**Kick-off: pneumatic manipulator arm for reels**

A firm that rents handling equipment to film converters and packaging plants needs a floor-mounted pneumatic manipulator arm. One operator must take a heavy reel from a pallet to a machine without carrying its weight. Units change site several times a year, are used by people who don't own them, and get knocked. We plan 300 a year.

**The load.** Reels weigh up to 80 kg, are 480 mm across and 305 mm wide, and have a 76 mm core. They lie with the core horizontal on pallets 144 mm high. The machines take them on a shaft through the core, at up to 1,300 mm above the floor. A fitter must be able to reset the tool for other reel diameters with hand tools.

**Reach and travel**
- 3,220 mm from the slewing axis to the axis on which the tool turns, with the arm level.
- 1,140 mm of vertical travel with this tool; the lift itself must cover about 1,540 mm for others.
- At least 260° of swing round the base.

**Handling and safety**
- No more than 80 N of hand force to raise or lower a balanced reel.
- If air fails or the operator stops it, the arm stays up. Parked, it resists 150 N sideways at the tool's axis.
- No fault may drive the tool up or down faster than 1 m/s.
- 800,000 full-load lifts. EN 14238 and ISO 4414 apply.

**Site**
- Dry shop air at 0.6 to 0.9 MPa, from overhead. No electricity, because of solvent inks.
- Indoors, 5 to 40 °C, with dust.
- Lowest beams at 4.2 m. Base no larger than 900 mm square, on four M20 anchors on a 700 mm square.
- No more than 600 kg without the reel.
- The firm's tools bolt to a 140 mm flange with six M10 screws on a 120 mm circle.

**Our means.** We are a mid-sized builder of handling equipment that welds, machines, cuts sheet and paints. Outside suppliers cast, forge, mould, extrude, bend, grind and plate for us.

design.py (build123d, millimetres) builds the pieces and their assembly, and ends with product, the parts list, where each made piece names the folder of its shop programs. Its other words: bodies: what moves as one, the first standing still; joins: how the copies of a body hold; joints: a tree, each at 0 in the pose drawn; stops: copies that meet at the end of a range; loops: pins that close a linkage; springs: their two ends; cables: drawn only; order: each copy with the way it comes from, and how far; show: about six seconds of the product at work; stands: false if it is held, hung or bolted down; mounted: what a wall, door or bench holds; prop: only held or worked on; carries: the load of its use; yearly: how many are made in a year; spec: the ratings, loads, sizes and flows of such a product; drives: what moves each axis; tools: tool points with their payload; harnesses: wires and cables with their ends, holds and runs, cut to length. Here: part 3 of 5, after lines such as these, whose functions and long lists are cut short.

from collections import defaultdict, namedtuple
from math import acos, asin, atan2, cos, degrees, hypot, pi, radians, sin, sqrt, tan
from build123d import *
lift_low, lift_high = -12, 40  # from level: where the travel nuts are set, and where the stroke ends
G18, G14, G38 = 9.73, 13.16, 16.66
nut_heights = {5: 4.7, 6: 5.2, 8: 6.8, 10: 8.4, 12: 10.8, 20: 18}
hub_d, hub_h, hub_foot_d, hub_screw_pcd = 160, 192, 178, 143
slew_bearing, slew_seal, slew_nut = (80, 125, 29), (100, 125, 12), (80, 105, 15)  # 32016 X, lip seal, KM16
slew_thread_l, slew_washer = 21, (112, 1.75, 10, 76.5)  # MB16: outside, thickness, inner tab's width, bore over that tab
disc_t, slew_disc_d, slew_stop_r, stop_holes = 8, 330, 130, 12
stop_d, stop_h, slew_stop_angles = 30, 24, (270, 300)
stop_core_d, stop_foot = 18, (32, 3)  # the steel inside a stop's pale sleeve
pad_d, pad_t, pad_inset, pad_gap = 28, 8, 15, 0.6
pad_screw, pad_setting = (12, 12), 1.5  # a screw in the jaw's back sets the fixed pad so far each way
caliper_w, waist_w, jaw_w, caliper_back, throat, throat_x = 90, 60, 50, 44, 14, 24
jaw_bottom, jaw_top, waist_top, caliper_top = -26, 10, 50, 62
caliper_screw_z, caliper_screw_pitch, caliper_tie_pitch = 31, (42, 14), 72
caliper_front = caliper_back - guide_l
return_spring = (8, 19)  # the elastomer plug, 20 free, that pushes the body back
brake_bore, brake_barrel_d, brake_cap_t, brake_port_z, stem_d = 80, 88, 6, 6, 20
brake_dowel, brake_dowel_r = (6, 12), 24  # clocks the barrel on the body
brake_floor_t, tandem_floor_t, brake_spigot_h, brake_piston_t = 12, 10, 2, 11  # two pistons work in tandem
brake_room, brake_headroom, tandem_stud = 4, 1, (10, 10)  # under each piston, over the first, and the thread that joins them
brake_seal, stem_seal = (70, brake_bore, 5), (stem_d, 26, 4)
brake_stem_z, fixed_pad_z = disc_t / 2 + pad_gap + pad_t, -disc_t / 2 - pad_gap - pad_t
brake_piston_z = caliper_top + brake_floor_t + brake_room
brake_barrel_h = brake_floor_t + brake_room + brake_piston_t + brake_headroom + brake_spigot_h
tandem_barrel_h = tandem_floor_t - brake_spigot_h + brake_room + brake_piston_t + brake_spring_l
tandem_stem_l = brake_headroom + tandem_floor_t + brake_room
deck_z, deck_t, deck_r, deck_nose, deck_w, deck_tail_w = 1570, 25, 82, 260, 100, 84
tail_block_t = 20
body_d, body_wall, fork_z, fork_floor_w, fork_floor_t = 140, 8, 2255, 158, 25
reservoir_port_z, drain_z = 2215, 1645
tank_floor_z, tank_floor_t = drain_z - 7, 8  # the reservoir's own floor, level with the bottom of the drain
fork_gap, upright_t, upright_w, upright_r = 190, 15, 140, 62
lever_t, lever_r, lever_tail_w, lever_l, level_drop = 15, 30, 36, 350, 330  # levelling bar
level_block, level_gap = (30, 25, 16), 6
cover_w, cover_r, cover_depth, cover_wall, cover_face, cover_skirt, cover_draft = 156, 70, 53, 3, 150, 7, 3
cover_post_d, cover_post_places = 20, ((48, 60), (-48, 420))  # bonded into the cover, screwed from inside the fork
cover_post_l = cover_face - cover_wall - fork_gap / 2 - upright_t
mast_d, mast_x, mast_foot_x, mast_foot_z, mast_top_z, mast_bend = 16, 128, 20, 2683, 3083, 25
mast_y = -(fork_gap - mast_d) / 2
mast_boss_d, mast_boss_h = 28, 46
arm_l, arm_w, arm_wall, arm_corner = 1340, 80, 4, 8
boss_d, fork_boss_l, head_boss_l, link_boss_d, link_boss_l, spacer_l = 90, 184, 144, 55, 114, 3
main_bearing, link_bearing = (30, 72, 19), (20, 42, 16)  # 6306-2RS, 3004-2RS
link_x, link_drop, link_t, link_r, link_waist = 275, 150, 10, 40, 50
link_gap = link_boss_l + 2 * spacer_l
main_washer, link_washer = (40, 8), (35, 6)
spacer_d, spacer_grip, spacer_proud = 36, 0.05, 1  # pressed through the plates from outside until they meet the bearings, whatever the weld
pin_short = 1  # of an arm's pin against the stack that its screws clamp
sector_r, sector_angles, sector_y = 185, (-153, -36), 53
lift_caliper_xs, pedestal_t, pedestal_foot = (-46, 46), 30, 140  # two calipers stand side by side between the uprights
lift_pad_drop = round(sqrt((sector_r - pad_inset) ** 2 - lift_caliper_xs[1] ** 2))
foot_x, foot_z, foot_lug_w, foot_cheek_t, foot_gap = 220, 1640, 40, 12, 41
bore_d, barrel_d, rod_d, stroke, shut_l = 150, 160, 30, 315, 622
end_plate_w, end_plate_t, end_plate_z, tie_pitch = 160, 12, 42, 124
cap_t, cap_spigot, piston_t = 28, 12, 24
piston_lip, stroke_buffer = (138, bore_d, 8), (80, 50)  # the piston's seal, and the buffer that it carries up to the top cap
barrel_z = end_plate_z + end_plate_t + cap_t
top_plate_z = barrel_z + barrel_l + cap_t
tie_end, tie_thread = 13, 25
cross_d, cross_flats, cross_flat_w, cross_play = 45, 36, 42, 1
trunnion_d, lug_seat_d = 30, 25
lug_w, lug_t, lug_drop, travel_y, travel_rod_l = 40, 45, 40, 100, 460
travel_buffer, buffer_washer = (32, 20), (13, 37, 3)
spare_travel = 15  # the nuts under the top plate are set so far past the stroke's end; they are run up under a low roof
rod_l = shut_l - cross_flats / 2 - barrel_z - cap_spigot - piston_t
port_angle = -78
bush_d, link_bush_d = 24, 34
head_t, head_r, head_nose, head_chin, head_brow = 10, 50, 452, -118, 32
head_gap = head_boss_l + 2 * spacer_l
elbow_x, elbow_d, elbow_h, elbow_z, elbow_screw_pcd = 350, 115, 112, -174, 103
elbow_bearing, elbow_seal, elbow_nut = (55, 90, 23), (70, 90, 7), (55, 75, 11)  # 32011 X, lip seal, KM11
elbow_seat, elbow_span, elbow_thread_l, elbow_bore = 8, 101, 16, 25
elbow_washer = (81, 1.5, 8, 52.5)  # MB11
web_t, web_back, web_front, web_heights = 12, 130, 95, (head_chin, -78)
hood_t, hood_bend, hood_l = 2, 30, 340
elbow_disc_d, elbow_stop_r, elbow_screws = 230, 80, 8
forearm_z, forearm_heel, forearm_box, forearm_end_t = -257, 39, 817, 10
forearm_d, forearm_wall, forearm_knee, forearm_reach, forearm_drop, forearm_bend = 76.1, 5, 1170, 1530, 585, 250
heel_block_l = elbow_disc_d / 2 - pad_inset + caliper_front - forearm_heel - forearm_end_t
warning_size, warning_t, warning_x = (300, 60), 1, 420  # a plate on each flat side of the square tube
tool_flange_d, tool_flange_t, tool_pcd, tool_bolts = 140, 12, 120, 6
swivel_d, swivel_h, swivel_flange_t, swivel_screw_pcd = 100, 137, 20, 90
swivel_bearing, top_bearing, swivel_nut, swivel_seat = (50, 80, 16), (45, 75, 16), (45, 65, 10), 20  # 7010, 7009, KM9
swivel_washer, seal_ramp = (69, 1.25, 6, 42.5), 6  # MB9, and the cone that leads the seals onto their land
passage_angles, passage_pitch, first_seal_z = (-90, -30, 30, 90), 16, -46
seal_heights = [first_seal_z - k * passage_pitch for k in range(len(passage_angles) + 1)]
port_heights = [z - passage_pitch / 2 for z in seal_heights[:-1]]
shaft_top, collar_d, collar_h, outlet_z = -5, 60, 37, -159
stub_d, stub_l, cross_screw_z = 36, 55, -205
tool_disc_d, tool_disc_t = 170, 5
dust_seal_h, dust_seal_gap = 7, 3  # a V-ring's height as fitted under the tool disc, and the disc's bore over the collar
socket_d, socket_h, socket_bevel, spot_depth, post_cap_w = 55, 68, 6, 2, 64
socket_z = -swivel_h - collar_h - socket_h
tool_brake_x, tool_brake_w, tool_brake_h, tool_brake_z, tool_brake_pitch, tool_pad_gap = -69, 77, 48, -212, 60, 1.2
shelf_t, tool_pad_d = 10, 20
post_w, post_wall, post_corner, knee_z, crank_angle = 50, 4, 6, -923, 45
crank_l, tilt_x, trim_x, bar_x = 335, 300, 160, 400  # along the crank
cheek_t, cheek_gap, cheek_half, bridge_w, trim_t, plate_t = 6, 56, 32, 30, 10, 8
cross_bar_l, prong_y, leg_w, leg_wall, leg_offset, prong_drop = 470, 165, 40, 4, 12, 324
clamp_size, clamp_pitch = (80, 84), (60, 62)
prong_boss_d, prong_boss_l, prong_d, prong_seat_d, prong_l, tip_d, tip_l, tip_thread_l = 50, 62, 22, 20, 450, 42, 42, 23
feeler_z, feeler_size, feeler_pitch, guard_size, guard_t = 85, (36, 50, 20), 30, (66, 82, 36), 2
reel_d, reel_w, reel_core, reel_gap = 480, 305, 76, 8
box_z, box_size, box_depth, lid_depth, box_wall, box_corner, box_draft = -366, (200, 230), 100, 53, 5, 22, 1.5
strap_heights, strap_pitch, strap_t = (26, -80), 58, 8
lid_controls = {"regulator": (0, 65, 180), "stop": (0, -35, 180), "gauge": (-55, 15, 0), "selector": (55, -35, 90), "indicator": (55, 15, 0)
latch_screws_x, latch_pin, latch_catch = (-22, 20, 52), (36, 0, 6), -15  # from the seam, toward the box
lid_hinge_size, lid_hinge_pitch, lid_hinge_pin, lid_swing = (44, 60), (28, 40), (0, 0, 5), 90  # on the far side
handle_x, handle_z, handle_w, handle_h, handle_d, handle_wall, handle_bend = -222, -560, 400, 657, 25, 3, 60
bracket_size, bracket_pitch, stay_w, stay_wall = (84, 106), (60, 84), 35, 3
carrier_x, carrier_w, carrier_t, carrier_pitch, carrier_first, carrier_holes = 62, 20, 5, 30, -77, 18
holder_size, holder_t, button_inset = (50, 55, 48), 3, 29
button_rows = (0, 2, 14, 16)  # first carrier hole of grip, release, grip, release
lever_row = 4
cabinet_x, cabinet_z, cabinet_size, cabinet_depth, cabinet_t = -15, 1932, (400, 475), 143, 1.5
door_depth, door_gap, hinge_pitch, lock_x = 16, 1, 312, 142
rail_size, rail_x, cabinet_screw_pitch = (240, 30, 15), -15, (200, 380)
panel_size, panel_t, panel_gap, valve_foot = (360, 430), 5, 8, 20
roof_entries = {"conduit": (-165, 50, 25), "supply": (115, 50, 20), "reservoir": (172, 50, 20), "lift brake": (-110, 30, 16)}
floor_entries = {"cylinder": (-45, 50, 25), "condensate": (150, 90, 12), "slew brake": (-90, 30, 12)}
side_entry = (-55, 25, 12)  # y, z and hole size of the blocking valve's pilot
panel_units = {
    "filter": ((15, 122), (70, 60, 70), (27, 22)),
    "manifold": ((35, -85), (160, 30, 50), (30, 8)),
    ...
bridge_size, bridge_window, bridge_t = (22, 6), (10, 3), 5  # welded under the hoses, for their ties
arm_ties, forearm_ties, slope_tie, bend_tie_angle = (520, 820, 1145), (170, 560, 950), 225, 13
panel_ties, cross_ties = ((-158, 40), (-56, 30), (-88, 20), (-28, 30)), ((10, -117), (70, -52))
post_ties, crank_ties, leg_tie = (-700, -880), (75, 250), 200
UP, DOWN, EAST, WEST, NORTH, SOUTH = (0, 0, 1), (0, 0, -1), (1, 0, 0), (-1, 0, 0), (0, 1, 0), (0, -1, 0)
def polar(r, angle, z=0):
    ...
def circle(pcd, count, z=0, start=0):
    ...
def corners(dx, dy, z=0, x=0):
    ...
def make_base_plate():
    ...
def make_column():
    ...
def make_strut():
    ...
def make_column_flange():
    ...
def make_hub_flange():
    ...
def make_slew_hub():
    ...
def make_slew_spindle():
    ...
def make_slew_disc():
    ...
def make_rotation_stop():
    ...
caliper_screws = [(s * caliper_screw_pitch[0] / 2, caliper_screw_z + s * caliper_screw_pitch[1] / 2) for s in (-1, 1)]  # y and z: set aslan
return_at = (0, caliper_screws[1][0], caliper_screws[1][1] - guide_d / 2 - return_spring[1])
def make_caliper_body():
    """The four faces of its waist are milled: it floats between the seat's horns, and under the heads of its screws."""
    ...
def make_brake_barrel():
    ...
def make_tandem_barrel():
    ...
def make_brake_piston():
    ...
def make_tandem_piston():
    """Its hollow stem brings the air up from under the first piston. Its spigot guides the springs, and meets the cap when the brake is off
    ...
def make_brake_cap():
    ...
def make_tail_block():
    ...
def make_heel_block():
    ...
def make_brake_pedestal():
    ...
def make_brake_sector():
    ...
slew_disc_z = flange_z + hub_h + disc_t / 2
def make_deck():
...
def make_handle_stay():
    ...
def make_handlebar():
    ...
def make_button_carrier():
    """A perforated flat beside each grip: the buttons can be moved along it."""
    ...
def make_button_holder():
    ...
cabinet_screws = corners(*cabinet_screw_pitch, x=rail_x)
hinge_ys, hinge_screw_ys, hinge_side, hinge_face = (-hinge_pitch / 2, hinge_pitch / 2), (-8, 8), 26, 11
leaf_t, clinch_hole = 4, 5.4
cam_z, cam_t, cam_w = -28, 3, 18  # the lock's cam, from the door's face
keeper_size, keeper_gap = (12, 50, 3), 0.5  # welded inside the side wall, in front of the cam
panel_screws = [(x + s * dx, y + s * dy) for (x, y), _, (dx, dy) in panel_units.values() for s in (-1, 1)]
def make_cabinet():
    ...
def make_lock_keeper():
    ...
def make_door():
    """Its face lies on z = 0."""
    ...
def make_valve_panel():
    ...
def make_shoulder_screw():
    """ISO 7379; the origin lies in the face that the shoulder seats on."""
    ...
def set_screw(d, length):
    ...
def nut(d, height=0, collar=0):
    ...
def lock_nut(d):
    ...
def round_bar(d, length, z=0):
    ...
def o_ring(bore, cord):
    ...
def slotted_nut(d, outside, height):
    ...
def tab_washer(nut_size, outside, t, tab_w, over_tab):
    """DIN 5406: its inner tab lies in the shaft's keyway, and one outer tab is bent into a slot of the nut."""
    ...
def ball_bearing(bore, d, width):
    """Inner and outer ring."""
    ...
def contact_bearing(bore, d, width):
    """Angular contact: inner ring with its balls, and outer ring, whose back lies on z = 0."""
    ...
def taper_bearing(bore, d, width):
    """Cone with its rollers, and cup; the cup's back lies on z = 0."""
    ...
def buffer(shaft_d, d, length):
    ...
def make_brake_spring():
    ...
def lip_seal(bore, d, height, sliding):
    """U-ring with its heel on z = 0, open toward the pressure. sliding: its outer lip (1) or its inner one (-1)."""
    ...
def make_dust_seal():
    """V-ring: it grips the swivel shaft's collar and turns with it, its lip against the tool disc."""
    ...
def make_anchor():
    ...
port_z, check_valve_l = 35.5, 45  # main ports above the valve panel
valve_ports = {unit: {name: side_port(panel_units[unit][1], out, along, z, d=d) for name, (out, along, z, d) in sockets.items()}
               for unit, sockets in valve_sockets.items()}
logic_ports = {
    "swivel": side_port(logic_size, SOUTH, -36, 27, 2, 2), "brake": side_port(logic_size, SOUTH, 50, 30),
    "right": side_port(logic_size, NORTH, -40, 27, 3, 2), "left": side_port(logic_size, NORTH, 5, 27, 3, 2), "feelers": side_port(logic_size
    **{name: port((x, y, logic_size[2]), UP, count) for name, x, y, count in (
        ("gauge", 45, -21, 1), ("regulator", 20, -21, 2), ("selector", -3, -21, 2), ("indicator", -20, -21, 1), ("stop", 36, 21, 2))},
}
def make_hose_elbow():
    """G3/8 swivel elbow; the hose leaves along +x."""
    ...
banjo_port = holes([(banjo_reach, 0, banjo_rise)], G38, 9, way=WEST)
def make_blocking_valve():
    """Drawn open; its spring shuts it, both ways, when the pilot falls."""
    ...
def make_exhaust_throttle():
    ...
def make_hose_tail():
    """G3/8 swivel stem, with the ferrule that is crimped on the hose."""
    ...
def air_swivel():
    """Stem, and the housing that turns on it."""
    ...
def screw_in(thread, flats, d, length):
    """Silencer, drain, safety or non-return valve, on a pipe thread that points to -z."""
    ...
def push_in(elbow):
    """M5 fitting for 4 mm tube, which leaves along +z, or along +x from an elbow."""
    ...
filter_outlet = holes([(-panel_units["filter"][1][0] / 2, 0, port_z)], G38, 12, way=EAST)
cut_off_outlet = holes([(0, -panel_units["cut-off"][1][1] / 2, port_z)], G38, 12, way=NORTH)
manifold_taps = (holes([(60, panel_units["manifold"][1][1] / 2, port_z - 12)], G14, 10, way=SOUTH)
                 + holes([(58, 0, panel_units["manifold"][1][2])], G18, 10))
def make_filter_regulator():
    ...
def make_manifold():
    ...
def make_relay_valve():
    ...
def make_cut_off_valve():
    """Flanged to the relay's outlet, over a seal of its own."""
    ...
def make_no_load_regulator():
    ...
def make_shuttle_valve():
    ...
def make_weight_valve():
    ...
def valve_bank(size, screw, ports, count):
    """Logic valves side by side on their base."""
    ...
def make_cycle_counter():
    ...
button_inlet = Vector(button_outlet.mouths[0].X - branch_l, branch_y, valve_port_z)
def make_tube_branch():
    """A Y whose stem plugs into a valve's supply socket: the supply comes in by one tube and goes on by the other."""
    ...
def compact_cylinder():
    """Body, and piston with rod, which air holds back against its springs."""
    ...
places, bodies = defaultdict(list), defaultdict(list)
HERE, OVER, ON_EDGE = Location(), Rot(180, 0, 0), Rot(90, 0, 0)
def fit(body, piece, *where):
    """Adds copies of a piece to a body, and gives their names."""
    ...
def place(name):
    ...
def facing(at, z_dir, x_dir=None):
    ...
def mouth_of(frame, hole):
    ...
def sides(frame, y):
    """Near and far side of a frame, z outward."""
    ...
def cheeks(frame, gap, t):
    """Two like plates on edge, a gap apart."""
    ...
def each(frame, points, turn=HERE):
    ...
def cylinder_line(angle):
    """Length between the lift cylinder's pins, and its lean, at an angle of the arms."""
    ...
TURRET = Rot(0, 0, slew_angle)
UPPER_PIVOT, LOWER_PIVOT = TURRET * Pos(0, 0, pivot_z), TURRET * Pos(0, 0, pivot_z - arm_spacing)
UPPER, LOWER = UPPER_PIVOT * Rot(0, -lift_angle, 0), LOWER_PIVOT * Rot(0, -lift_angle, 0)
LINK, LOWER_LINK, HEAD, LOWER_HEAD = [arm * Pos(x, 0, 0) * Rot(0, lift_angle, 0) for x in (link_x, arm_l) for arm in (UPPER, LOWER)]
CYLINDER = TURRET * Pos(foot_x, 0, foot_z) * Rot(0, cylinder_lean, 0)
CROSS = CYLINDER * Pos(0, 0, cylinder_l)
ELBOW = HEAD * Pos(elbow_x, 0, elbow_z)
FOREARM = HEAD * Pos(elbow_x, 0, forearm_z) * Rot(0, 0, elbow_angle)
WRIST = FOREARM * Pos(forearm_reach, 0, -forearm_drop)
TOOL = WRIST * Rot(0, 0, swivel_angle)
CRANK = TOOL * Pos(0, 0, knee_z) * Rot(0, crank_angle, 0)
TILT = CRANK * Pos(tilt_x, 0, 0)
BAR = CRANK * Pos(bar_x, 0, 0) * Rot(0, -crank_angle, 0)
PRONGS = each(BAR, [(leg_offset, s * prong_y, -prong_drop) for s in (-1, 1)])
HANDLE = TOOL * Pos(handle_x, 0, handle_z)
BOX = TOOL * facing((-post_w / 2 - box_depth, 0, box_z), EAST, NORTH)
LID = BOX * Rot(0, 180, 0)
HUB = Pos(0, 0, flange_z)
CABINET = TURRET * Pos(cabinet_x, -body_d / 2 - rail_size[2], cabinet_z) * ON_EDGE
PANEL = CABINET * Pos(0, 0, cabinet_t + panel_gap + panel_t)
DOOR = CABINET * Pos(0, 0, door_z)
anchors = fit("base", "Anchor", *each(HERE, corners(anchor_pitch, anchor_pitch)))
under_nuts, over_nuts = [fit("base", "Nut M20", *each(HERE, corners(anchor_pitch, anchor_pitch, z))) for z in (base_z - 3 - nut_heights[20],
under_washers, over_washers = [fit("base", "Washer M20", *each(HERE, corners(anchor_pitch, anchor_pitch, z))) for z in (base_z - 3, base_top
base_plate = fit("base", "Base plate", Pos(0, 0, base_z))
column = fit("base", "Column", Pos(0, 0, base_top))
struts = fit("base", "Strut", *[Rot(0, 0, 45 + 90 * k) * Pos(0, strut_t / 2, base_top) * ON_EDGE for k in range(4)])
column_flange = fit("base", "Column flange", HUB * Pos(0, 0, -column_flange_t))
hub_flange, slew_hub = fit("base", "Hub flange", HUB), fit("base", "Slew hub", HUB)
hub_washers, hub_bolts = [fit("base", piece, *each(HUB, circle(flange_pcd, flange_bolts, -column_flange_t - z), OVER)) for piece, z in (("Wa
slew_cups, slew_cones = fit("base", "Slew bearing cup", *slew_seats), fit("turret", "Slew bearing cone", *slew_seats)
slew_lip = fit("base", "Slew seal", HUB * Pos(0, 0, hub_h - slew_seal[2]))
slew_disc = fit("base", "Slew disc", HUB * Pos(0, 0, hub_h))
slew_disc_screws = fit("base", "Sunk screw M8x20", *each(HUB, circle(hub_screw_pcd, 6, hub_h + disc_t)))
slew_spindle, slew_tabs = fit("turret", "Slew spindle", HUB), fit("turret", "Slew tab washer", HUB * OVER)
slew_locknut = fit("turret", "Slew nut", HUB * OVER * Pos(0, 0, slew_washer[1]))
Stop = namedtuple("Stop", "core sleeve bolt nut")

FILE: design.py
def rotation_stop(body, at):
    """at: on the disc, under the bolt's head."""
    foot = at * Pos(0, 0, -disc_t) * OVER
    return Stop(fit(body, "Rotation stop", foot), fit(body, "Stop sleeve", foot * Pos(0, 0, stop_foot[1])), fit(body, "Bolt M10x45", at),
                fit(body, "Lock nut M10", foot * Pos(0, 0, stop_h)))


slew_stops = [rotation_stop("base", HUB * Pos(polar(slew_stop_r, angle, hub_h + disc_t))) for angle in slew_stop_angles]

# Turning body and fork
FORK = TURRET * Pos(0, 0, fork_z)
fork_w = fork_gap + 2 * upright_t
deck = fit("turret", "Deck", TURRET * Pos(0, 0, deck_z))
body_tube = fit("turret", "Body tube", TURRET * Pos(0, 0, deck_z + deck_t))
tank_floor = fit("turret", "Tank floor", TURRET * Pos(0, 0, tank_floor_z - tank_floor_t))
fork_floor, uprights = fit("turret", "Fork floor", FORK), fit("turret", "Upright", *cheeks(FORK, fork_gap, upright_t))
foot_lug = fit("turret", "Foot lug", TURRET * Pos(foot_x, 0, deck_z + deck_t) * ON_EDGE)
foot_bush = fit("turret", "Foot bush", TURRET * Pos(foot_x, foot_lug_w / 2, foot_z) * ON_EDGE)
levelling_bars = fit("turret", "Levelling bar", *cheeks(UPPER_PIVOT, fork_w + 2 * spacer_proud, lever_t))
level_tips = [UPPER_PIVOT * facing((i * lever_tail_w / 2, j * (fork_w + level_block[1]) / 2, -level_drop), (i, 0, 0), UP) for j in (-1, 1) for i in (-1, 1)]
levelling_blocks = fit("turret", "Levelling block", *[at * Pos(0, 0, level_gap) for at in level_tips])
level_nuts = fit("turret", "Thin nut M12", *[at * Pos(0, 0, level_gap + level_block[2]) for at in level_tips])
level_screws = fit("turret", "Bolt M12x35", *[at * Pos(0, 0, 35) for at in level_tips])
cover_seats = [FORK * Rot(0, 0, turn) * Pos(0, cover_depth - cover_face, 0) * ON_EDGE for turn in (0, 180)]
cover_screw_seats = [FORK * facing((x, s * fork_gap / 2, z), (0, -s, 0)) for s in (-1, 1) for x, z in cover_post_places]
fork_covers, cover_screws = fit("turret", "Fork cover", *cover_seats), fit("turret", "Button screw M5x25", *cover_screw_seats)
cover_posts = fit("turret", "Cover post", *[at * Pos(0, 0, -upright_t - cover_post_l) for at in cover_screw_seats])
mast = fit("turret", "Mast", TURRET * Pos(0, 0, mast_foot_z))
MAST_TOP, MAST_ELBOW = TURRET * Pos(0, 0, mast_top_z + mast_boss_h / 2), TURRET * facing((0, 0, mast_top_z - mast_boss_h / 2), DOWN, (mast_x - 20, mast_y, 0))
mast_boss = fit("turret", "Mast boss", MAST_TOP * Pos(0, 0, -mast_boss_h))
inlet = fit("turret", "Inlet stem", MAST_TOP) + fit("inlet", "Inlet housing", MAST_TOP)
TANK_ELBOW = TURRET * facing((0, -body_d / 2, reservoir_port_z), SOUTH, EAST)
turret_elbows = fit("turret", "Hose elbow", MAST_ELBOW, TANK_ELBOW)
drain = fit("turret", "Drain valve", TURRET * facing((0, -body_d / 2, drain_z), SOUTH))


# Parallelogram
def pin_ends(body, frame, length, main):
    """End washers and screws of a pin."""
    washer, screw, t = ("Main washer", "Sunk screw M10x25", main_washer[1]) if main else ("Link washer", "Sunk screw M8x20", link_washer[1])
    return fit(body, washer, *sides(frame, length / 2)), fit(body, screw, *sides(frame, length / 2 + t))


Pivot = namedtuple("Pivot", "boss sleeve outer inner spacers pin washers screws")


def pivot(arm, body, frame, kind, spacer):
    boss_l, pin_l = {"Fork": (fork_boss_l, fork_pin_l), "Link": (link_boss_l, link_pin_l), "Head": (head_boss_l, head_pin_l)}[kind]
    bearing, width = ("Link bearing", link_bearing[2]) if kind == "Link" else ("Main bearing", main_bearing[2])
    seats = sides(frame, boss_l / 2 - width)
    return Pivot(fit(arm, f"{kind} boss", frame * ON_EDGE), fit(body, f"{kind} sleeve", seats[0] * OVER),
                 fit(arm, f"{bearing} outer", *seats), fit(body, f"{bearing} inner", *seats),
                 fit(body, spacer, *sides(frame, boss_l / 2)), fit(body, f"{kind} pin", frame * Pos(0, pin_l / 2, 0) * ON_EDGE),
                 *pin_ends(body, frame, pin_l + pin_short, kind != "Link"))


upper_tube, lower_tube = fit("upper arm", "Arm tube", UPPER * ON_EDGE), fit("lower arm", "Arm tube", LOWER * ON_EDGE)
fork_pivots = [pivot(arm, "turret", at, "Fork", "Long spacer") for arm, at in (("upper arm", UPPER_PIVOT), ("lower arm", LOWER_PIVOT))]
link_pivots = [pivot(arm, "links", at, "Link", "Link spacer") for arm, at in (("upper arm", LINK), ("lower arm", LOWER_LINK))]
head_pivots = [pivot(arm, "head", at, "Head", "Main spacer") for arm, at in (("upper arm", HEAD), ("lower arm", LOWER_HEAD))]
sector = fit("lower arm", "Brake sector", LOWER * Pos(0, sector_y + disc_t / 2, 0) * ON_EDGE)
links = fit("links", "Link", *cheeks(LINK, link_gap, link_t))
link_bushes = fit("links", "Link bush", *sides(CROSS, link_gap / 2))

# Lift cylinder
BOTTOM_CAP = CYLINDER * Pos(0, 0, end_plate_z + end_plate_t) * Rot(0, 0, port_angle)
TOP_CAP = CYLINDER * Pos(0, 0, top_plate_z) * Rot(0, 0, port_angle) * OVER
BLOCKER = BOTTOM_CAP * facing((barrel_d / 2, 0, cap_t / 2), EAST, (0, -0.6, -1))
THROTTLE = TOP_CAP * facing((barrel_d / 2, 0, cap_t / 2), EAST, UP)
SPINDLE = CROSS * facing((0, -cross_l / 2, 0), NORTH, EAST)
PISTON = CROSS * Pos(0, 0, -cross_flats / 2 - rod_l - piston_t)
TRAVEL = CROSS * Pos(0, travel_y, 0)
foot_plate = fit("cylinder", "Foot plate", CYLINDER * Pos(0, 0, end_plate_z))
foot_cheeks = fit("cylinder", "Foot cheek", *cheeks(CYLINDER, foot_gap, foot_cheek_t))
foot_pin = fit("cylinder", "Foot pin", CYLINDER * Pos(0, foot_pin_l / 2, 0) * ON_EDGE)
foot_ends = pin_ends("cylinder", CYLINDER, foot_pin_l, False)
bottom_cap, top_cap = fit("cylinder", "Bottom cap", BOTTOM_CAP), fit("cylinder", "Top cap", TOP_CAP)
cap_seals = fit("cylinder", "Cap seal", BOTTOM_CAP * Pos(0, 0, cap_t + 6), TOP_CAP * Pos(0, 0, cap_t + 6))
GLAND = TOP_CAP * Pos(0, 0, rod_wiper[2])
rod_guide, wiper = fit("cylinder", "Rod bush", GLAND), fit("cylinder", "Rod wiper", GLAND * OVER)
barrel = fit("cylinder", "Barrel", CYLINDER * Pos(0, 0, barrel_z))
top_plate = fit("cylinder", "Top plate", CYLINDER * Pos(0, 0, top_plate_z))
tie_rods = fit("cylinder", "Tie rod", *each(CYLINDER, corners(tie_pitch, tie_pitch, end_plate_z - tie_end)))
tie_nuts = fit("cylinder", "Nut M10", *each(CYLINDER, corners(tie_pitch, tie_pitch, end_plate_z), OVER),
               *each(CYLINDER, corners(tie_pitch, tie_pitch, top_plate_z + end_plate_t)))
blocker, cylinder_tail = fit("cylinder", "Blocking valve", BLOCKER), fit("cylinder", "Hose tail", mouth_of(BLOCKER, *banjo_port))
throttle, silencer = fit("cylinder", "Exhaust throttle", THROTTLE), fit("cylinder", "Silencer", mouth_of(THROTTLE, *banjo_port))
piston, piston_rod = fit("piston", "Piston", PISTON), fit("piston", "Piston rod", PISTON * Pos(0, 0, piston_t))
piston_seal = fit("piston", "Piston seal", PISTON * Pos(0, 0, 3.5 + piston_lip[2]) * OVER)
guide_band, piston_buffer = fit("piston", "Guide band", PISTON * Pos(0, 0, 15.2)), fit("piston", "Stroke buffer", PISTON * Pos(0, 0, piston_t))
cross_spindle, travel_lug = fit("piston", "Cross spindle", SPINDLE), fit("piston", "Travel lug", SPINDLE * Pos(0, 0, cross_l))
rod_nut = fit("piston", "Lock nut M20", CROSS * Pos(0, 0, cross_flats / 2))
cross_ends = pin_ends("piston", CROSS * Pos(0, lug_t / 2, 0), cross_l + lug_t, False)
travel_rod = fit("piston", "Travel rod", TRAVEL * Pos(0, 0, lug_thread_l - lug_drop))
jam_nut = fit("piston", "Thin nut M12", TRAVEL * Pos(0, 0, -lug_drop) * OVER)


def travel_stop(at):
    """Buffer, washer, nut and thin nut on the travel rod, from the face that meets the top plate."""
    lots = []
    for piece, height in (("Travel buffer", travel_buffer[1]), ("Buffer washer", buffer_washer[2]), ("Nut M12", nut_heights[12]), ("Thin nut M12", 0)):
        lots.append(fit("piston", piece, at))
        at = at * Pos(0, 0, height)
    return lots


down_stop = travel_stop(TRAVEL * Pos(0, 0, top_plate_z + end_plate_t - cylinder_line(lift_low)[0]))
up_stop = travel_stop(TRAVEL * Pos(0, 0, top_plate_z - cylinder_line(lift_high)[0] - spare_travel) * OVER)

# Head and elbow
HOOD = HEAD * facing((elbow_x + web_front + hood_t, 0, head_chin), WEST, UP)
head_plates = fit("head", "Head plate", *cheeks(HEAD, head_gap, head_t))
head_webs = fit("head", "Head web", *each(HEAD, [(elbow_x, 0, z) for z in web_heights]))
web_closers = fit("head", "Web closer", *[HEAD * facing((elbow_x + x, 0, web_heights[0] + web_t), inward, UP) for x, inward in ((-web_back, EAST), (web_front, WEST))])
elbow_housing = fit("head", "Elbow housing", ELBOW)
hood, hood_fixings = fit("head", "Head hood", HOOD), fit("head", "Button screw M5x10", *each(HOOD, hood_screws, OVER))
elbow_seats = [ELBOW * Pos(0, 0, elbow_seat + elbow_bearing[2]) * OVER, ELBOW * Pos(0, 0, elbow_seat + elbow_span - elbow_bearing[2])]
elbow_cups, elbow_cones = fit("head", "Elbow bearing cup", *elbow_seats), fit("forearm", "Elbow bearing cone", *elbow_seats)
elbow_lip, elbow_disc = fit("head", "Elbow seal", ELBOW), fit("head", "Elbow disc", ELBOW * OVER)
elbow_disc_screws = fit("head", "Sunk screw M6x16", *each(ELBOW * OVER, [hole.at for hole in elbow_disc_holes]))
elbow_stop = rotation_stop("head", ELBOW * OVER * Pos(elbow_stop_r, 0, disc_t))

# Forearm
elbow_spindle, forearm_root = fit("forearm", "Elbow spindle", FOREARM), fit("forearm", "Forearm root", FOREARM)
elbow_tabs = fit("forearm", "Elbow tab washer", FOREARM * Pos(0, 0, elbow_top - elbow_thread_l))
elbow_locknut = fit("forearm", "Elbow nut", FOREARM * Pos(0, 0, elbow_top - elbow_thread_l + elbow_washer[1]))
forearm_ends = fit("forearm", "Forearm end", FOREARM * facing((-forearm_heel, 0, 0), WEST, UP), FOREARM * facing((forearm_box, 0, 0), EAST, UP))
forearm_tube, tool_flange = fit("forearm", "Forearm bend", FOREARM), fit("forearm", "Tool flange", WRIST)
elbow_disc_z = elbow_z - disc_t / 2 - forearm_z
warning_plates = fit("forearm", "Warning plate", *sides(FOREARM * Pos(warning_x, 0, 0), arm_w / 2))

# Brakes
Caliper = namedtuple("Caliper", "name on floats frame screws body plug adjuster fixed_pad dowel barrels stem_seals fitting pistons pad seals spring cap ties")


def caliper(axis, on, frame, side):
    """side: 1 if its seat lies toward the disc's axis, and its port to one side; -1 if both lie at its back."""
    name, floats = f"{axis} brake", f"{axis} caliper"
    top, stem, crown = [frame * Pos(0, 0, z) for z in (caliper_top, brake_stem_z, brake_piston_z)]
    cup, lid = top * Rot(0, 0, 90 * (side > 0)), top * Pos(0, 0, brake_barrel_h + tandem_barrel_h)
    crowns = [crown, crown * Pos(0, 0, brake_piston_t + tandem_stem_l)]
    seat_x = caliper_front if side > 0 else caliper_back
    return Caliper(name, on, floats, frame, fit(on, "Shoulder screw", *[frame * facing((seat_x, y, z), (side, 0, 0)) for y, z in caliper_screws]),
                   fit(floats, "Caliper body", frame), fit(floats, "Return spring", frame * Pos(return_at)),
                   fit(floats, "Pad screw", frame * Pos(0, 0, fixed_pad_z - pad_screw[1]) * OVER), fit(floats, "Brake pad", frame * Pos(0, 0, fixed_pad_z)),
                   fit(floats, "Dowel 6x12", top * Pos(-brake_dowel_r, 0, -brake_dowel[1] / 2)),
                   fit(floats, "Brake barrel", cup) + fit(floats, "Tandem barrel", cup * Pos(0, 0, brake_barrel_h)),
                   fit(floats, "Stem seal", *[at * Pos(0, 0, -brake_room - 3.5 - stem_seal[2]) for at in crowns]),
                   fit(floats, "Tube fitting", cup * facing((brake_barrel_d / 2, 0, brake_port_z), EAST)),
                   fit(name, "Brake piston", stem) + fit(name, "Tandem piston", crown * Pos(0, 0, brake_piston_t)), fit(name, "Brake pad", stem * OVER),
                   fit(name, "Brake seal", *[at * Pos(0, 0, 3.5 + brake_seal[2]) * OVER for at in crowns]),
                   fit(floats, "Brake spring", crowns[1] * Pos(0, 0, brake_piston_t)), fit(floats, "Brake cap", lid),
                   fit(floats, "Cap screw M6x80", *each(lid, corners(caliper_tie_pitch, caliper_tie_pitch, brake_cap_t))))


def caliper_block(c, piece, height):
    return fit(c.on, piece, c.frame * facing((caliper_front - height, 0, caliper_screw_z), EAST, UP))


slew_brake = caliper("slew", "turret", TURRET * facing((pad_inset - slew_disc_d / 2, 0, slew_disc_z), UP, WEST), 1)
lift_brakes = [caliper(axis, "turret", LOWER_PIVOT * facing((x, sector_y, -lift_pad_drop), SOUTH, DOWN), -1) for axis, x in zip(("lift", "front lift"), lift_caliper_xs)]
elbow_brake = caliper("elbow", "forearm", FOREARM * facing((pad_inset - elbow_disc_d / 2, 0, elbow_disc_z), DOWN, WEST), 1)
calipers = (slew_brake, *lift_brakes, elbow_brake)
tail_block, heel_block = caliper_block(slew_brake, "Tail block", tail_block_t), caliper_block(elbow_brake, "Heel block", heel_block_l)
pedestal = fit("turret", "Brake pedestal", FORK * Pos(0, sector_y - caliper_screw_z + pedestal_t / 2, fork_floor_t) * ON_EDGE)

# Tool swivel
swivel_housing = fit("forearm", "Swivel housing", WRIST)
swivel_screws = fit("forearm", "Cap screw M10x30", *each(WRIST, circle(tool_pcd, tool_bolts, -swivel_flange_t, 30), OVER))
swivel_seats = {"Swivel": WRIST * Pos(0, 0, swivel_bearing[2] - swivel_h) * OVER, "Top": WRIST * Pos(0, 0, -swivel_seat - top_bearing[2])}
swivel_outers, swivel_inners = [[fit(body, f"{name} bearing {part}", at)[0] for name, at in swivel_seats.items()] for body, part in (("forearm", "outer"), ("tool", "inner"))]
swivel_seals = fit("forearm", "Swivel seal", *each(WRIST, [(0, 0, z) for z in seal_heights]))
TOOL_DISC = WRIST * Pos(0, 0, -swivel_h) * OVER
tool_disc = fit("forearm", "Tool disc", TOOL_DISC)
tool_disc_screws = fit("forearm", "Sunk screw M5x16", *each(TOOL_DISC, [hole.at for hole in tool_disc_holes]))
swivel_shaft, swivel_tabs = fit("tool", "Swivel shaft", TOOL), fit("tool", "Swivel tab washer", TOOL * Pos(0, 0, -swivel_seat))
swivel_locknut = fit("tool", "Swivel nut", TOOL * Pos(0, 0, swivel_washer[1] - swivel_seat))
swivel_core = fit("tool", "Swivel core", TOOL)
dust_seal = fit("tool", "Dust seal", TOOL * Pos(0, 0, -swivel_h - tool_disc_t - dust_seal_h))
core_fixing = fit("tool", "Core screw", mouth_of(TOOL, *swivel_core_holes) * Pos(0, 0, core_screw[1] - swivel_core_holes[0].depth + 0.5))
housing_fittings = fit("forearm", "Tube fitting", *[WRIST * facing((-swivel_d / 2, 0, z), WEST) for z in port_heights])
shaft_elbows = fit("tool", "Tube elbow", *[TOOL * facing(polar(collar_d / 2, angle, outlet_z), polar(1, angle), DOWN) for angle in passage_angles])
post_socket, post_cap = fit("tool", "Post socket", TOOL * Pos(0, 0, socket_z)), fit("tool", "Post cap", TOOL * Pos(0, 0, socket_z - plate_t))
cross_screw = fit("tool", "Cap screw M10x50", TOOL * facing((socket_d / 2 - spot_depth, 0, cross_screw_z), EAST))
brake_shelf = fit("tool", "Brake shelf", TOOL * Pos(0, 0, tool_brake_z - shelf_t))
TOOL_BRAKE = TOOL * Pos(tool_brake_x, 0, tool_brake_z)
tool_brake = fit("tool", "Tool brake cylinder", TOOL_BRAKE) + fit("tool brake", "Tool brake rod", TOOL_BRAKE)
tool_pad = fit("tool brake", "Tool brake pad", TOOL * Pos(tool_brake_x, 0, -swivel_h - tool_disc_t - tool_pad_gap - pad_t))
tool_brake_fixings = fit("tool", "Cap screw M8x60", *each(TOOL_BRAKE * Pos(0, 0, tool_brake_h), tool_brake_screws))

# Tool frame and reel fork
post, crank = fit("tool", "Post", TOOL * Pos(0, 0, knee_z) * Rot(0, 90, 0)), fit("tool", "Crank", CRANK)
tilt_sleeve = fit("tool", "Tilt sleeve", TILT * Pos(0, cheek_gap / 2 - 0.1, 0) * ON_EDGE)
fork_cheeks, cross_bar = fit("fork", "Cheek", *cheeks(CRANK, cheek_gap, cheek_t)), fit("fork", "Cross bar", BAR * Rot(0, 0, 90))
tilt_bolt, tilt_nut = [fit("fork", piece, at) for piece, at in zip(("Cap screw M12x85", "Lock nut M12"), sides(TILT, cheek_gap / 2 + cheek_t))]
TRIMS = [CRANK * Pos(trim_x, 0, 0) * turn for turn in (HERE, OVER)]
trim_anvil = fit("tool", "Trim anvil", TRIMS[0])
trim_bridges = fit("fork", "Trim bridge", *[at * Pos(0, 0, cheek_half) for at in TRIMS])
trim_names, trim_screws, trim_nuts = ("upper trim screw", "lower trim screw"), [], []
for name, at, length in zip(trim_names, TRIMS, (45, 35)):
    trim_screws += fit(name, f"Bolt M10x{length}", at * Pos(0, 0, post_w / 2 + length))
    trim_nuts += fit(name, "Nut M10", at * Pos(0, 0, cheek_half + trim_t))
bar_plugs = fit("fork", "Bar plug", *sides(BAR, cross_bar_l / 2))
clamp_seats = each(BAR, [(0, s * prong_y, post_w / 2) for s in (-1, 1)])
leg_clamps = fit("fork", "Leg clamp", *clamp_seats)
leg_plates = fit("fork", "Leg plate", *[at * Pos(0, 0, -post_w - plate_t) for at in clamp_seats])
leg_screws = fit("fork", "Bolt M8x70", *[screw for at in clamp_seats for screw in each(at, corners(*clamp_pitch, plate_t))])
legs = fit("fork", "Leg", *[at * facing((0, 0, 0), WEST, UP) for at in PRONGS])
prong_roots = [at * facing((-leg_w / 2 - 2, 0, 0), EAST) for at in PRONGS]
prong_bosses = fit("fork", "Prong boss", *prong_roots)
prongs = fit("fork", "Prong", *[at * Pos(0, 0, prong_boss_l) for at in prong_roots])
prong_tips = fit("fork", "Prong tip", *[at * Pos(0, 0, prong_boss_l + prong_l) for at in prong_roots])
prong_washers = fit("fork", "Link washer", *[at * OVER for at in prong_roots])
prong_screws = fit("fork", "Sunk screw M8x20", *[at * OVER * Pos(0, 0, link_washer[1]) for at in prong_roots])
FEELERS = [at * Pos(0, -leg_w / 2, feeler_z) * ON_EDGE for at in PRONGS]
feelers, feeler_levers = fit("fork", "Feeler valve", *FEELERS), fit("fork", "Feeler lever", *FEELERS)
guard_faces = [at * Pos(0, 0, feeler_size[2] + guard_t) for at in FEELERS]
guards = fit("fork", "Feeler guard", *[at * Rot(0, 180, 0) for at in guard_faces])

guard_screws = fit("fork", "Button screw M4x30", *[screw for at in guard_faces for screw in each(at, feeler_screws)])
reel_rise = sqrt(((reel_d + prong_d) / 2) ** 2 - prong_y ** 2)
REEL = BAR * facing((leg_offset - leg_w / 2 - 2 + prong_boss_l + reel_gap, 0, reel_rise - prong_drop), EAST)
reel = fit("fork", "Reel", REEL)

# Valve box
valve_box, valve_lid = fit("tool", "Valve box", BOX), fit("lid", "Valve lid", LID)
strap_points = [(s * strap_pitch / 2, y) for y in strap_heights for s in (-1, 1)]
box_straps = fit("tool", "Box strap", *each(BOX, [(0, y, box_depth + post_w) for y in strap_heights]))
strap_screws = fit("tool", "Cap screw M6x70", *each(BOX * Pos(0, 0, box_depth + post_w + strap_t), strap_points))
strap_nuts = fit("tool", "Lock nut M6", *each(BOX * Pos(0, 0, box_depth - box_wall), strap_points, OVER))
LOGIC = BOX * Pos(*logic_at, box_depth - box_wall) * OVER
logic_block = fit("tool", "Logic block", LOGIC)
logic_screws = fit("tool", "Cap screw M5x25", *each(LOGIC, [(s * logic_screw[0], s * logic_screw[1], valve_foot) for s in (-1, 1)]))
BOX_ENTRIES = {name: BOX * facing((x, s * (box_size[1] / 2 - box_entry_z * tan(radians(box_draft))), box_entry_z), (0, s, 0))
               for name, (x, s, _) in box_entries.items()}
box_grommets = {name: fit("tool", f"Box grommet {box_entries[name][2]}", at)[0] for name, at in BOX_ENTRIES.items()}
blanking_screws = fit("tool", "Button screw M5x10", *[mouth_of(BOX, hole) for hole in box_blank_holes])
LATCH, LID_HINGE = [BOX * facing((s * box_size[0] / 2, 0, 0), (s, 0, 0), UP) for s in (-1, 1)]
latch, latch_keeper = fit("tool", "Latch base", LATCH) + fit("latch", "Latch lever", LATCH), fit("lid", "Latch keeper", LATCH)
lid_hinge = fit("tool", "Hinge box leaf", LID_HINGE) + fit("lid", "Hinge lid leaf", LID_HINGE)
rim_seats = [(LATCH, x, 0) for x in latch_screws_x] + [(LID_HINGE, x, y) for x, y, _ in corners(*lid_hinge_pitch)]
rim_screws = [fit("tool" if x > 0 else "lid", "Button screw M4x8", at * Pos(x, y, 2))[0] for at, x, y in rim_seats]


def control(body, unit, front, at, wall):
    """A valve behind a panel, its operator, and the ring nut in front."""
    return fit(body, unit, at) + fit(body, front, at), fit(body, "Ring nut", at * Pos(0, 0, wall))


LID_UNITS = {name: LID * Pos(x, y, lid_depth - box_wall) * Rot(0, 0, turn) for name, (x, y, turn) in lid_controls.items()}
lid_units = [control("lid", unit, knob, LID_UNITS[name], box_wall) for name, unit, knob in (
    ("regulator", "Load regulator", "Preselector knob"), ("stop", "Stop valve", "Stop button"), ("gauge", "Gauge", "Gauge dial"),
    ("selector", "Lever valve", "Lever"), ("indicator", "Indicator", "Indicator lens"))]

# Handlebar
BRACKET = TOOL * facing((-post_w / 2 - plate_t, 0, handle_z), EAST, NORTH)
handle_plate, handle_clamp = fit("tool", "Handle plate", BRACKET), fit("tool", "Handle clamp", BRACKET * Pos(0, 0, plate_t + post_w))
handle_screws = fit("tool", "Bolt M8x70", *each(BRACKET, corners(*bracket_pitch, post_w + 2 * plate_t)))
handle_stay, handlebar = fit("tool", "Handle stay", HANDLE * ON_EDGE), fit("tool", "Handlebar", HANDLE)
handle_plugs = fit("tool", "Handle plug", *each(HANDLE, (handle_corners[0], handle_corners[-1]), OVER))
carrier_gap = handle_w - handle_d - 2 * carrier_t
carriers = fit("tool", "Button carrier", *cheeks(HANDLE, carrier_gap, carrier_t))
HOLDERS = {(s, row): HANDLE * facing((carrier_x, s * carrier_gap / 2, carrier_first - (row + 0.5) * carrier_pitch), (0, -s, 0), WEST)
           for s in (-1, 1) for row in sorted((*button_rows, lever_row))}
BUTTONS = {key: at * facing((holder_size[0] - holder_back - holder_t, 0, button_inset), EAST, UP) for key, at in HOLDERS.items()}
holders = fit("tool", "Button holder", *HOLDERS.values())
holder_seats = [seat for at in HOLDERS.values() for seat in each(at, holder_points)]
holder_screws = fit("tool", "Button screw M5x16", *[at * Pos(0, 0, -carrier_t) * OVER for at in holder_seats])
holder_nuts = fit("tool", "Lock nut M5", *[at * Pos(0, 0, holder_t) for at in holder_seats])
row_units = dict(zip(button_rows, [("Button valve", "Grip button"), ("Button valve", "Release button")] * 2)) | {lever_row: ("Lever valve", "Lever")}
handle_units = [control("tool", *row_units[row], at, holder_t) for (_, row), at in BUTTONS.items()]
chained_valves = [unit[0] for (_, row), (unit, _) in zip(BUTTONS, handle_units) if row != button_rows[-1]]  # their supply goes on to the next
tube_branches = fit("tool", "Tube branch", *[place(copy) * Pos(button_inlet) for copy in chained_valves])

# Cabinet
rails = fit("turret", "Cabinet rail", *each(CABINET, [(rail_x, s * cabinet_screw_pitch[1] / 2, -rail_size[2]) for s in (-1, 1)]))
cabinet, valve_panel = fit("turret", "Cabinet", CABINET), fit("turret", "Valve panel", PANEL * Pos(0, 0, -panel_t))
keeper = fit("turret", "Lock keeper", DOOR * Pos(cabinet_size[0] / 2 - cabinet_t, 0, cam_z + cam_t + keeper_gap))
panel_spacers = fit("turret", "Panel spacer", *each(CABINET * Pos(0, 0, cabinet_t), cabinet_screws))
cabinet_fixings = fit("turret", "Cap screw M8x25", *each(PANEL, cabinet_screws))
UNITS = {name: PANEL * Pos(*at) for name, (at, _, _) in panel_units.items()}
cabinet_valves = [fit("turret", piece, UNITS[name])[0] for name, piece in (
    ("filter", "Filter regulator"), ("manifold", "Manifold"), ("relay", "Relay valve"), ("cut-off", "Cut-off valve"), ("regulator", "No-load regulator"),
    ("shuttle", "Shuttle valve"), ("valves", "Brake valves"), ("weight", "Weight valve"), ("counter", "Cycle counter"))]
check_valve = fit("turret", "Non-return valve", mouth_of(UNITS["filter"], *filter_outlet))
cabinet_tail = fit("turret", "Hose tail", mouth_of(UNITS["cut-off"], *cut_off_outlet))
safety_valve = fit("turret", "Safety valve", mouth_of(UNITS["manifold"], manifold_taps[0]))
tank_gauge = fit("turret", "Gauge dial", mouth_of(UNITS["manifold"], manifold_taps[1]) * Pos(0, 0, -8))
valve_screws = fit("turret", "Cap screw M5x25", *each(PANEL * Pos(0, 0, valve_foot), panel_screws))
ENTRIES = {name: (CABINET * facing((x, s * cabinet_size[1] / 2, z), (0, s, 0)), d)
           for s, entries in ((1, roof_entries), (-1, floor_entries)) for name, (x, z, d) in entries.items()}
ENTRIES["block"] = (CABINET * facing((cabinet_size[0] / 2, *side_entry[:2]), EAST), side_entry[2])
grommets = {name: fit("turret", f"Grommet {d}", at)[0] for name, (at, d) in ENTRIES.items()}
door = fit("door", "Door", DOOR * OVER)
hinge_seats = each(DOOR, [(-cabinet_size[0] / 2, y, 0) for y in hinge_ys])
wall_leaves, door_leaves = fit("turret", "Hinge wall leaf", *hinge_seats), fit("door", "Hinge door leaf", *hinge_seats)
leaf_seats = {"turret": [at * facing((0, y, -hinge_side), WEST) for at in hinge_seats for y in hinge_screw_ys],
              "door": [at * Pos(hinge_face, y, 0) for at in hinge_seats for y in hinge_screw_ys]}
wall_screws, door_screws = [fit(body, "Hinge screw", *[at * Pos(0, 0, leaf_t) for at in seats]) for body, seats in leaf_seats.items()]
wall_nuts, door_nuts = [fit(body, "Clinch nut", *[at * Pos(0, 0, -cabinet_t) * OVER for at in seats]) for body, seats in leaf_seats.items()]
LOCK = DOOR * Pos(lock_x, 0, 0)
lock = fit("door", "Lock barrel", LOCK * Pos(0, 0, -cabinet_t)) + fit("lock", "Lock cam", LOCK)
lock_ring = fit("door", "Ring nut", LOCK)


# Tie bridges
def bridges(body, piece, frame, *seats):
    """Each seat: a point on the limb's face, that face's normal, and the way of the hose."""
    return fit(body, piece, *[frame * facing(at, out, along) * Pos(0, bridge_t / 2, 0) * ON_EDGE for at, out, along in seats])


SLOPE = FOREARM * Pos(forearm_knee, 0, 0) * Rot(0, 45, 0)
LAST_BEND = FOREARM * Pos(forearm_reach - forearm_bend, 0, forearm_corners[2][2] - forearm_bend * tan(radians(22.5))) * Rot(0, -bend_tie_angle, 0)
bend_inside = sqrt((forearm_bend - forearm_d / 2) ** 2 - (bridge_size[0] / 2) ** 2)
arm_bridges = bridges("upper arm", "Tie bridge", UPPER, *[((x, 0, -arm_w / 2), DOWN, EAST) for x in arm_ties])
forearm_bridges = (bridges("forearm", "Tie bridge", FOREARM, *[((x, 0, -(arm_w if x < forearm_box else forearm_d) / 2), DOWN, EAST) for x in forearm_ties])
                   + bridges("forearm", "Tie bridge", SLOPE, ((slope_tie, 0, -forearm_d / 2), DOWN, EAST))
                   + bridges("forearm", "Tie bridge", LAST_BEND, ((bend_inside, 0, 0), WEST, DOWN)))
heel_bridge = bridges("forearm", "Tie bridge", FOREARM, ((20, arm_w / 2, -20), NORTH, WEST))
fork_bridge = bridges("turret", "Tie bridge", FORK, ((-fork_floor_w / 2, -70, fork_floor_t / 2), WEST, UP))
tie_mounts = bridges("turret", "Tie mount", PANEL, *[((x, y, 0), UP, SOUTH) for x, y in panel_ties], *[((x, y, 0), UP, EAST) for x, y in cross_ties])
post_bridges = bridges("tool", "Tool tie bridge", TOOL, *[((0, post_w / 2, z), NORTH, DOWN) for z in post_ties])
crank_bridges = bridges("tool", "Tool tie bridge", CRANK, *[((x, 16, -post_w / 2), DOWN, EAST) for x in crank_ties])
leg_bridges = [bridges("fork", "Tool tie bridge", at, ((-leg_w / 2, -8, leg_tie), WEST, DOWN))[0] for at in PRONGS]


def copies(piece, shape):
    return [at * shape for at in places[piece]]


if __name__ == "__main__":
    assembly = Compound(children=[
        *copies("Base plate", make_base_plate()),  # Base plate
        *copies("Column", make_column()),  # Column
        *copies("Strut", make_strut()),  # Strut
        *copies("Column flange", make_column_flange()),  # Column flange
        *copies("Slew hub", make_slew_hub()),  # Slew hub
        *copies("Hub flange", make_hub_flange()),  # Hub flange
        *copies("Slew spindle", make_slew_spindle()),  # Slew spindle
        *copies("Arm tube", make_arm_tube()),  # Arm tube
        *copies("Fork boss", make_fork_boss()),  # Fork boss
        *copies("Head boss", make_head_boss()),  # Head boss
        *copies("Link boss", make_link_boss()),  # Link boss
        *copies("Elbow housing", make_elbow_housing()),  # Elbow housing
        *copies("Elbow spindle", make_elbow_spindle()),  # Elbow spindle
        *copies("Forearm root", make_forearm_root()),  # Forearm root
        *copies("Forearm bend", make_forearm_bend()),  # Forearm bend
        *copies("Barrel", make_barrel()),  # Barrel
        *copies("Body tube", make_body_tube()),  # Body tube
        *copies("Tank floor", make_tank_floor()),  # Tank floor
        *copies("Deck", make_deck()),  # Deck
        *copies("Fork floor", make_fork_floor()),  # Fork floor
        *copies("Upright", make_upright()),  # Upright
        *copies("Levelling bar", make_levelling_bar()),  # Levelling bar
        *copies("Levelling block", make_levelling_block()),  # Levelling block
        *copies("Cover post", make_cover_post()),  # Cover post
        *copies("Mast", make_mast()),  # Mast
        *copies("Mast boss", make_mast_boss()),  # Mast boss
        *copies("Foot lug", make_foot_lug()),  # Foot lug
        *copies("Cabinet rail", make_cabinet_rail()),  # Cabinet rail
        *copies("Tail block", make_tail_block()),  # Tail block
        *copies("Brake pedestal", make_brake_pedestal()),  # Brake pedestal
        *copies("Heel block", make_heel_block()),  # Heel block
        *copies("Link", make_link()),  # Link
        *copies("Foot plate", make_foot_plate()),  # Foot plate
        *copies("Foot cheek", make_foot_cheek()),  # Foot cheek
        *copies("Top plate", make_top_plate()),  # Top plate
        *copies("Head plate", make_head_plate()),  # Head plate
        *copies("Head web", make_head_web()),  # Head web
        *copies("Web closer", make_web_closer()),  # Web closer
        *copies("Forearm end", make_forearm_end()),  # Forearm end
        *copies("Tool flange", make_tool_flange()),  # Tool flange
        *copies("Tie bridge", make_tie_bridge()),  # Tie bridge
        *copies("Tool tie bridge", make_tie_bridge()),  # Tool tie bridge
        *copies("Tie rod", make_tie_rod()),  # Tie rod
        *copies("Cross spindle", make_cross_spindle()),  # Cross spindle
        *copies("Cabinet", make_cabinet()),  # Cabinet
        *copies("Lock keeper", make_lock_keeper()),  # Lock keeper
        *copies("Door", make_door()),  # Door
        *copies("Head hood", make_head_hood()),  # Head hood
        *copies("Bottom cap", make_bottom_cap()),  # Bottom cap
        *copies("Top cap", make_top_cap()),  # Top cap
        *copies("Fork cover", make_fork_cover()),  # Fork cover
        *copies("Post socket", make_post_socket()),  # Post socket
        *copies("Post cap", make_post_cap()),  # Post cap
        *copies("Brake shelf", make_brake_shelf()),  # Brake shelf
        *copies("Post", make_post()),  # Post
        *copies("Crank", make_crank()),  # Crank
        *copies("Tilt sleeve", make_tilt_sleeve()),  # Tilt sleeve
        *copies("Trim anvil", make_trim_anvil()),  # Trim anvil
        *copies("Cheek", make_cheek()),  # Cheek
        *copies("Trim bridge", make_trim_bridge()),  # Trim bridge
        *copies("Cross bar", make_cross_bar()),  # Cross bar
        *copies("Leg plate", make_leg_plate()),  # Leg plate
        *copies("Leg", make_leg()),  # Leg
        *copies("Prong boss", make_prong_boss()),  # Prong boss
        *copies("Handle plate", make_handle_plate()),  # Handle plate
        *copies("Handle stay", make_handle_stay()),  # Handle stay
        *copies("Handlebar", make_handlebar()),  # Handlebar
        *copies("Button carrier", make_button_carrier()),  # Button carrier
        *copies("Button holder", make_button_holder()),  # Button holder
        *copies("Valve box", make_valve_box()),  # Valve box
        *copies("Valve lid", make_valve_lid()),  # Valve lid
        *copies("Slew disc", make_slew_disc()),  # Slew disc
        *copies("Elbow disc", make_elbow_disc()),  # Elbow disc
        *copies("Tool disc", make_tool_disc()),  # Tool disc
        *copies("Travel lug", make_travel_lug()),  # Travel lug
        *copies("Leg clamp", make_leg_clamp()),  # Leg clamp
        *copies("Handle clamp", make_handle_clamp()),  # Handle clamp
        *copies("Box strap", make_box_strap()),  # Box strap
        *copies("Rotation stop", make_rotation_stop()),  # Rotation stop
        *copies("Main spacer", make_main_spacer()),  # Main spacer
        *copies("Long spacer", make_long_spacer()),  # Long spacer
        *copies("Link spacer", make_link_spacer()),  # Link spacer
        *copies("Fork sleeve", make_fork_sleeve()),  # Fork sleeve
        *copies("Head sleeve", make_head_sleeve()),  # Head sleeve
        *copies("Link sleeve", make_link_sleeve()),  # Link sleeve
        *copies("Main washer", make_main_washer()),  # Main washer
        *copies("Link washer", make_link_washer()),  # Link washer
        *copies("Fork pin", make_fork_pin()),  # Fork pin
        *copies("Head pin", make_head_pin()),  # Head pin
        *copies("Link pin", make_link_pin()),  # Link pin
        *copies("Foot pin", make_foot_pin()),  # Foot pin
        *copies("Swivel shaft", make_swivel_shaft()),  # Swivel shaft
        *copies("Swivel core", make_swivel_core()),  # Swivel core
        *copies("Piston rod", make_piston_rod()),  # Piston rod
        *copies("Caliper body", make_caliper_body()),  # Caliper body
        *copies("Brake barrel", make_brake_barrel()),  # Brake barrel
        *copies("Brake piston", make_brake_piston()),  # Brake piston
        *copies("Tandem barrel", make_tandem_barrel()),  # Tandem barrel
        *copies("Tandem piston", make_tandem_piston()),  # Tandem piston
        *copies("Brake cap", make_brake_cap()),  # Brake cap
        *copies("Piston", make_piston()),  # Piston
        *copies("Swivel housing", make_swivel_housing()),  # Swivel housing
        *copies("Brake sector", make_brake_sector()),  # Brake sector
        *copies("Prong", make_prong()),  # Prong
        *copies("Valve panel", make_valve_panel()),  # Valve panel
        *copies("Feeler guard", make_feeler_guard()),  # Feeler guard
        *copies("Prong tip", make_prong_tip()),  # Prong tip
        *copies("Anchor", make_anchor()),  # Anchor
        *copies("Washer M16", ring(17, 30, 3, 0)),  # Washer M16
        *copies("Washer M20", ring(21, 37, 3, 0)),  # Washer M20
        *copies("Thin nut M12", nut(12, 6)),  # Thin nut M12
        *copies("Lock nut M5", lock_nut(5)),  # Lock nut M5
        *copies("Lock nut M6", lock_nut(6)),  # Lock nut M6
        *copies("Lock nut M10", lock_nut(10)),  # Lock nut M10
        *copies("Lock nut M12", lock_nut(12)),  # Lock nut M12
        *copies("Lock nut M20", lock_nut(20)),  # Lock nut M20
        *copies("Core screw", set_screw(*core_screw)),  # Core screw
        *copies("Shoulder screw", make_shoulder_screw()),  # Shoulder screw
        *copies("Brake spring", make_brake_spring()),  # Brake spring
        *copies("Return spring", round_bar(*return_spring)),  # Return spring
        *copies("Pad screw", set_screw(*pad_screw)),  # Pad screw
        *copies("Travel rod", round_bar(12, travel_rod_l, -travel_rod_l)),  # Travel rod
        *copies("Travel buffer", buffer(12, *travel_buffer)),  # Travel buffer
        *copies("Buffer washer", ring(*buffer_washer, 0)),  # Buffer washer
        *copies("Stroke buffer", buffer(bare_rod_d, *stroke_buffer)),  # Stroke buffer
        *copies("Stop sleeve", buffer(stop_core_d, stop_d, stop_h - stop_foot[1])),  # Stop sleeve
        *copies("Slew bearing cone", taper_bearing(*slew_bearing)[0]),  # Slew bearing cone
        *copies("Slew bearing cup", taper_bearing(*slew_bearing)[1]),  # Slew bearing cup
        *copies("Elbow bearing cone", taper_bearing(*elbow_bearing)[0]),  # Elbow bearing cone
        *copies("Elbow bearing cup", taper_bearing(*elbow_bearing)[1]),  # Elbow bearing cup
        *copies("Main bearing inner", ball_bearing(*main_bearing)[0]),  # Main bearing inner
        *copies("Main bearing outer", ball_bearing(*main_bearing)[1]),  # Main bearing outer
        *copies("Link bearing inner", ball_bearing(*link_bearing)[0]),  # Link bearing inner
        *copies("Link bearing outer", ball_bearing(*link_bearing)[1]),  # Link bearing outer
        *copies("Swivel bearing inner", contact_bearing(*swivel_bearing)[0]),  # Swivel bearing inner
        *copies("Swivel bearing outer", contact_bearing(*swivel_bearing)[1]),  # Swivel bearing outer
        *copies("Top bearing inner", contact_bearing(*top_bearing)[0]),  # Top bearing inner
        *copies("Top bearing outer", contact_bearing(*top_bearing)[1]),  # Top bearing outer
        *copies("Slew seal", ring(*slew_seal)),  # Slew seal
        *copies("Elbow seal", ring(*elbow_seal)),  # Elbow seal
        *copies("Slew nut", slotted_nut(*slew_nut)),  # Slew nut
        *copies("Elbow nut", slotted_nut(*elbow_nut)),  # Elbow nut
        *copies("Swivel nut", slotted_nut(*swivel_nut)),  # Swivel nut
        *copies("Slew tab washer", tab_washer(slew_nut, *slew_washer)),  # Slew tab washer
        *copies("Elbow tab washer", tab_washer(elbow_nut, *elbow_washer)),  # Elbow tab washer
        *copies("Swivel tab washer", tab_washer(swivel_nut, *swivel_washer)),  # Swivel tab washer
        *copies("Foot bush", ring(link_bearing[0], bush_d, foot_lug_w)),  # Foot bush
        *copies("Link bush", ring(trunnion_d, link_bush_d, link_t)),  # Link bush
        *copies("Rod bush", ring(*rod_bush)),  # Rod bush
        *copies("Cap seal", o_ring(145, 3)),  # Cap seal
        *copies("Piston seal", lip_seal(*piston_lip, 1)),  # Piston seal
        *copies("Rod wiper", lip_seal(*rod_wiper, -1)),  # Rod wiper
        *copies("Brake seal", lip_seal(*brake_seal, 1)),  # Brake seal
        *copies("Stem seal", lip_seal(*stem_seal, -1)),  # Stem seal
        *copies("Swivel seal", o_ring(50, 3)),  # Swivel seal
        *copies("Dust seal", make_dust_seal()),  # Dust seal
        *copies("Guide band", ring(bore_d - 4.1, bore_d - 0.1, 5.6, 0)),  # Guide band
        *copies("Brake pad", round_bar(pad_d - 0.2, pad_t)),  # Brake pad
        *copies("Tool brake pad", round_bar(tool_pad_d - 0.2, pad_t)),  # Tool brake pad
        *copies("Tool brake cylinder", compact_cylinder()[0]),  # Tool brake cylinder
        *copies("Tool brake rod", compact_cylinder()[1]),  # Tool brake rod
        *copies("Inlet stem", air_swivel()[0]),  # Inlet stem
        *copies("Inlet housing", air_swivel()[1]),  # Inlet housing

        *copies("Hose elbow", make_hose_elbow()),  # Hose elbow
        *copies("Tube fitting", push_in(False)),  # Tube fitting
        *copies("Tube elbow", push_in(True)),  # Tube elbow
        *copies("Tube branch", make_tube_branch()),  # Tube branch
        *copies("Hose tail", make_hose_tail()),  # Hose tail
        *copies("Blocking valve", make_blocking_valve()),  # Blocking valve
        *copies("Exhaust throttle", make_exhaust_throttle()),  # Exhaust throttle
        *copies("Drain valve", screw_in(G14, 17, 12, 20)),  # Drain valve
        *copies("Silencer", screw_in(G38, 19, 24, 62)),  # Silencer
        *copies("Safety valve", screw_in(G14, 17, 18, 45)),  # Safety valve
        *copies("Non-return valve", screw_in(G38, 24, 22, check_valve_l)),  # Non-return valve
        *copies("Filter regulator", make_filter_regulator()),  # Filter regulator
        *copies("Manifold", make_manifold()),  # Manifold
        *copies("Relay valve", make_relay_valve()),  # Relay valve
        *copies("Cut-off valve", make_cut_off_valve()),  # Cut-off valve
        *copies("No-load regulator", make_no_load_regulator()),  # No-load regulator
        *copies("Shuttle valve", make_shuttle_valve()),  # Shuttle valve
        *copies("Brake valves", valve_bank(*panel_units["valves"][1:], valve_ports["valves"], 3)),  # Brake valves
        *copies("Weight valve", make_weight_valve()),  # Weight valve
        *copies("Cycle counter", make_cycle_counter()),  # Cycle counter
        *copies("Logic block", valve_bank(logic_size, logic_screw, logic_ports, 4)),  # Logic block
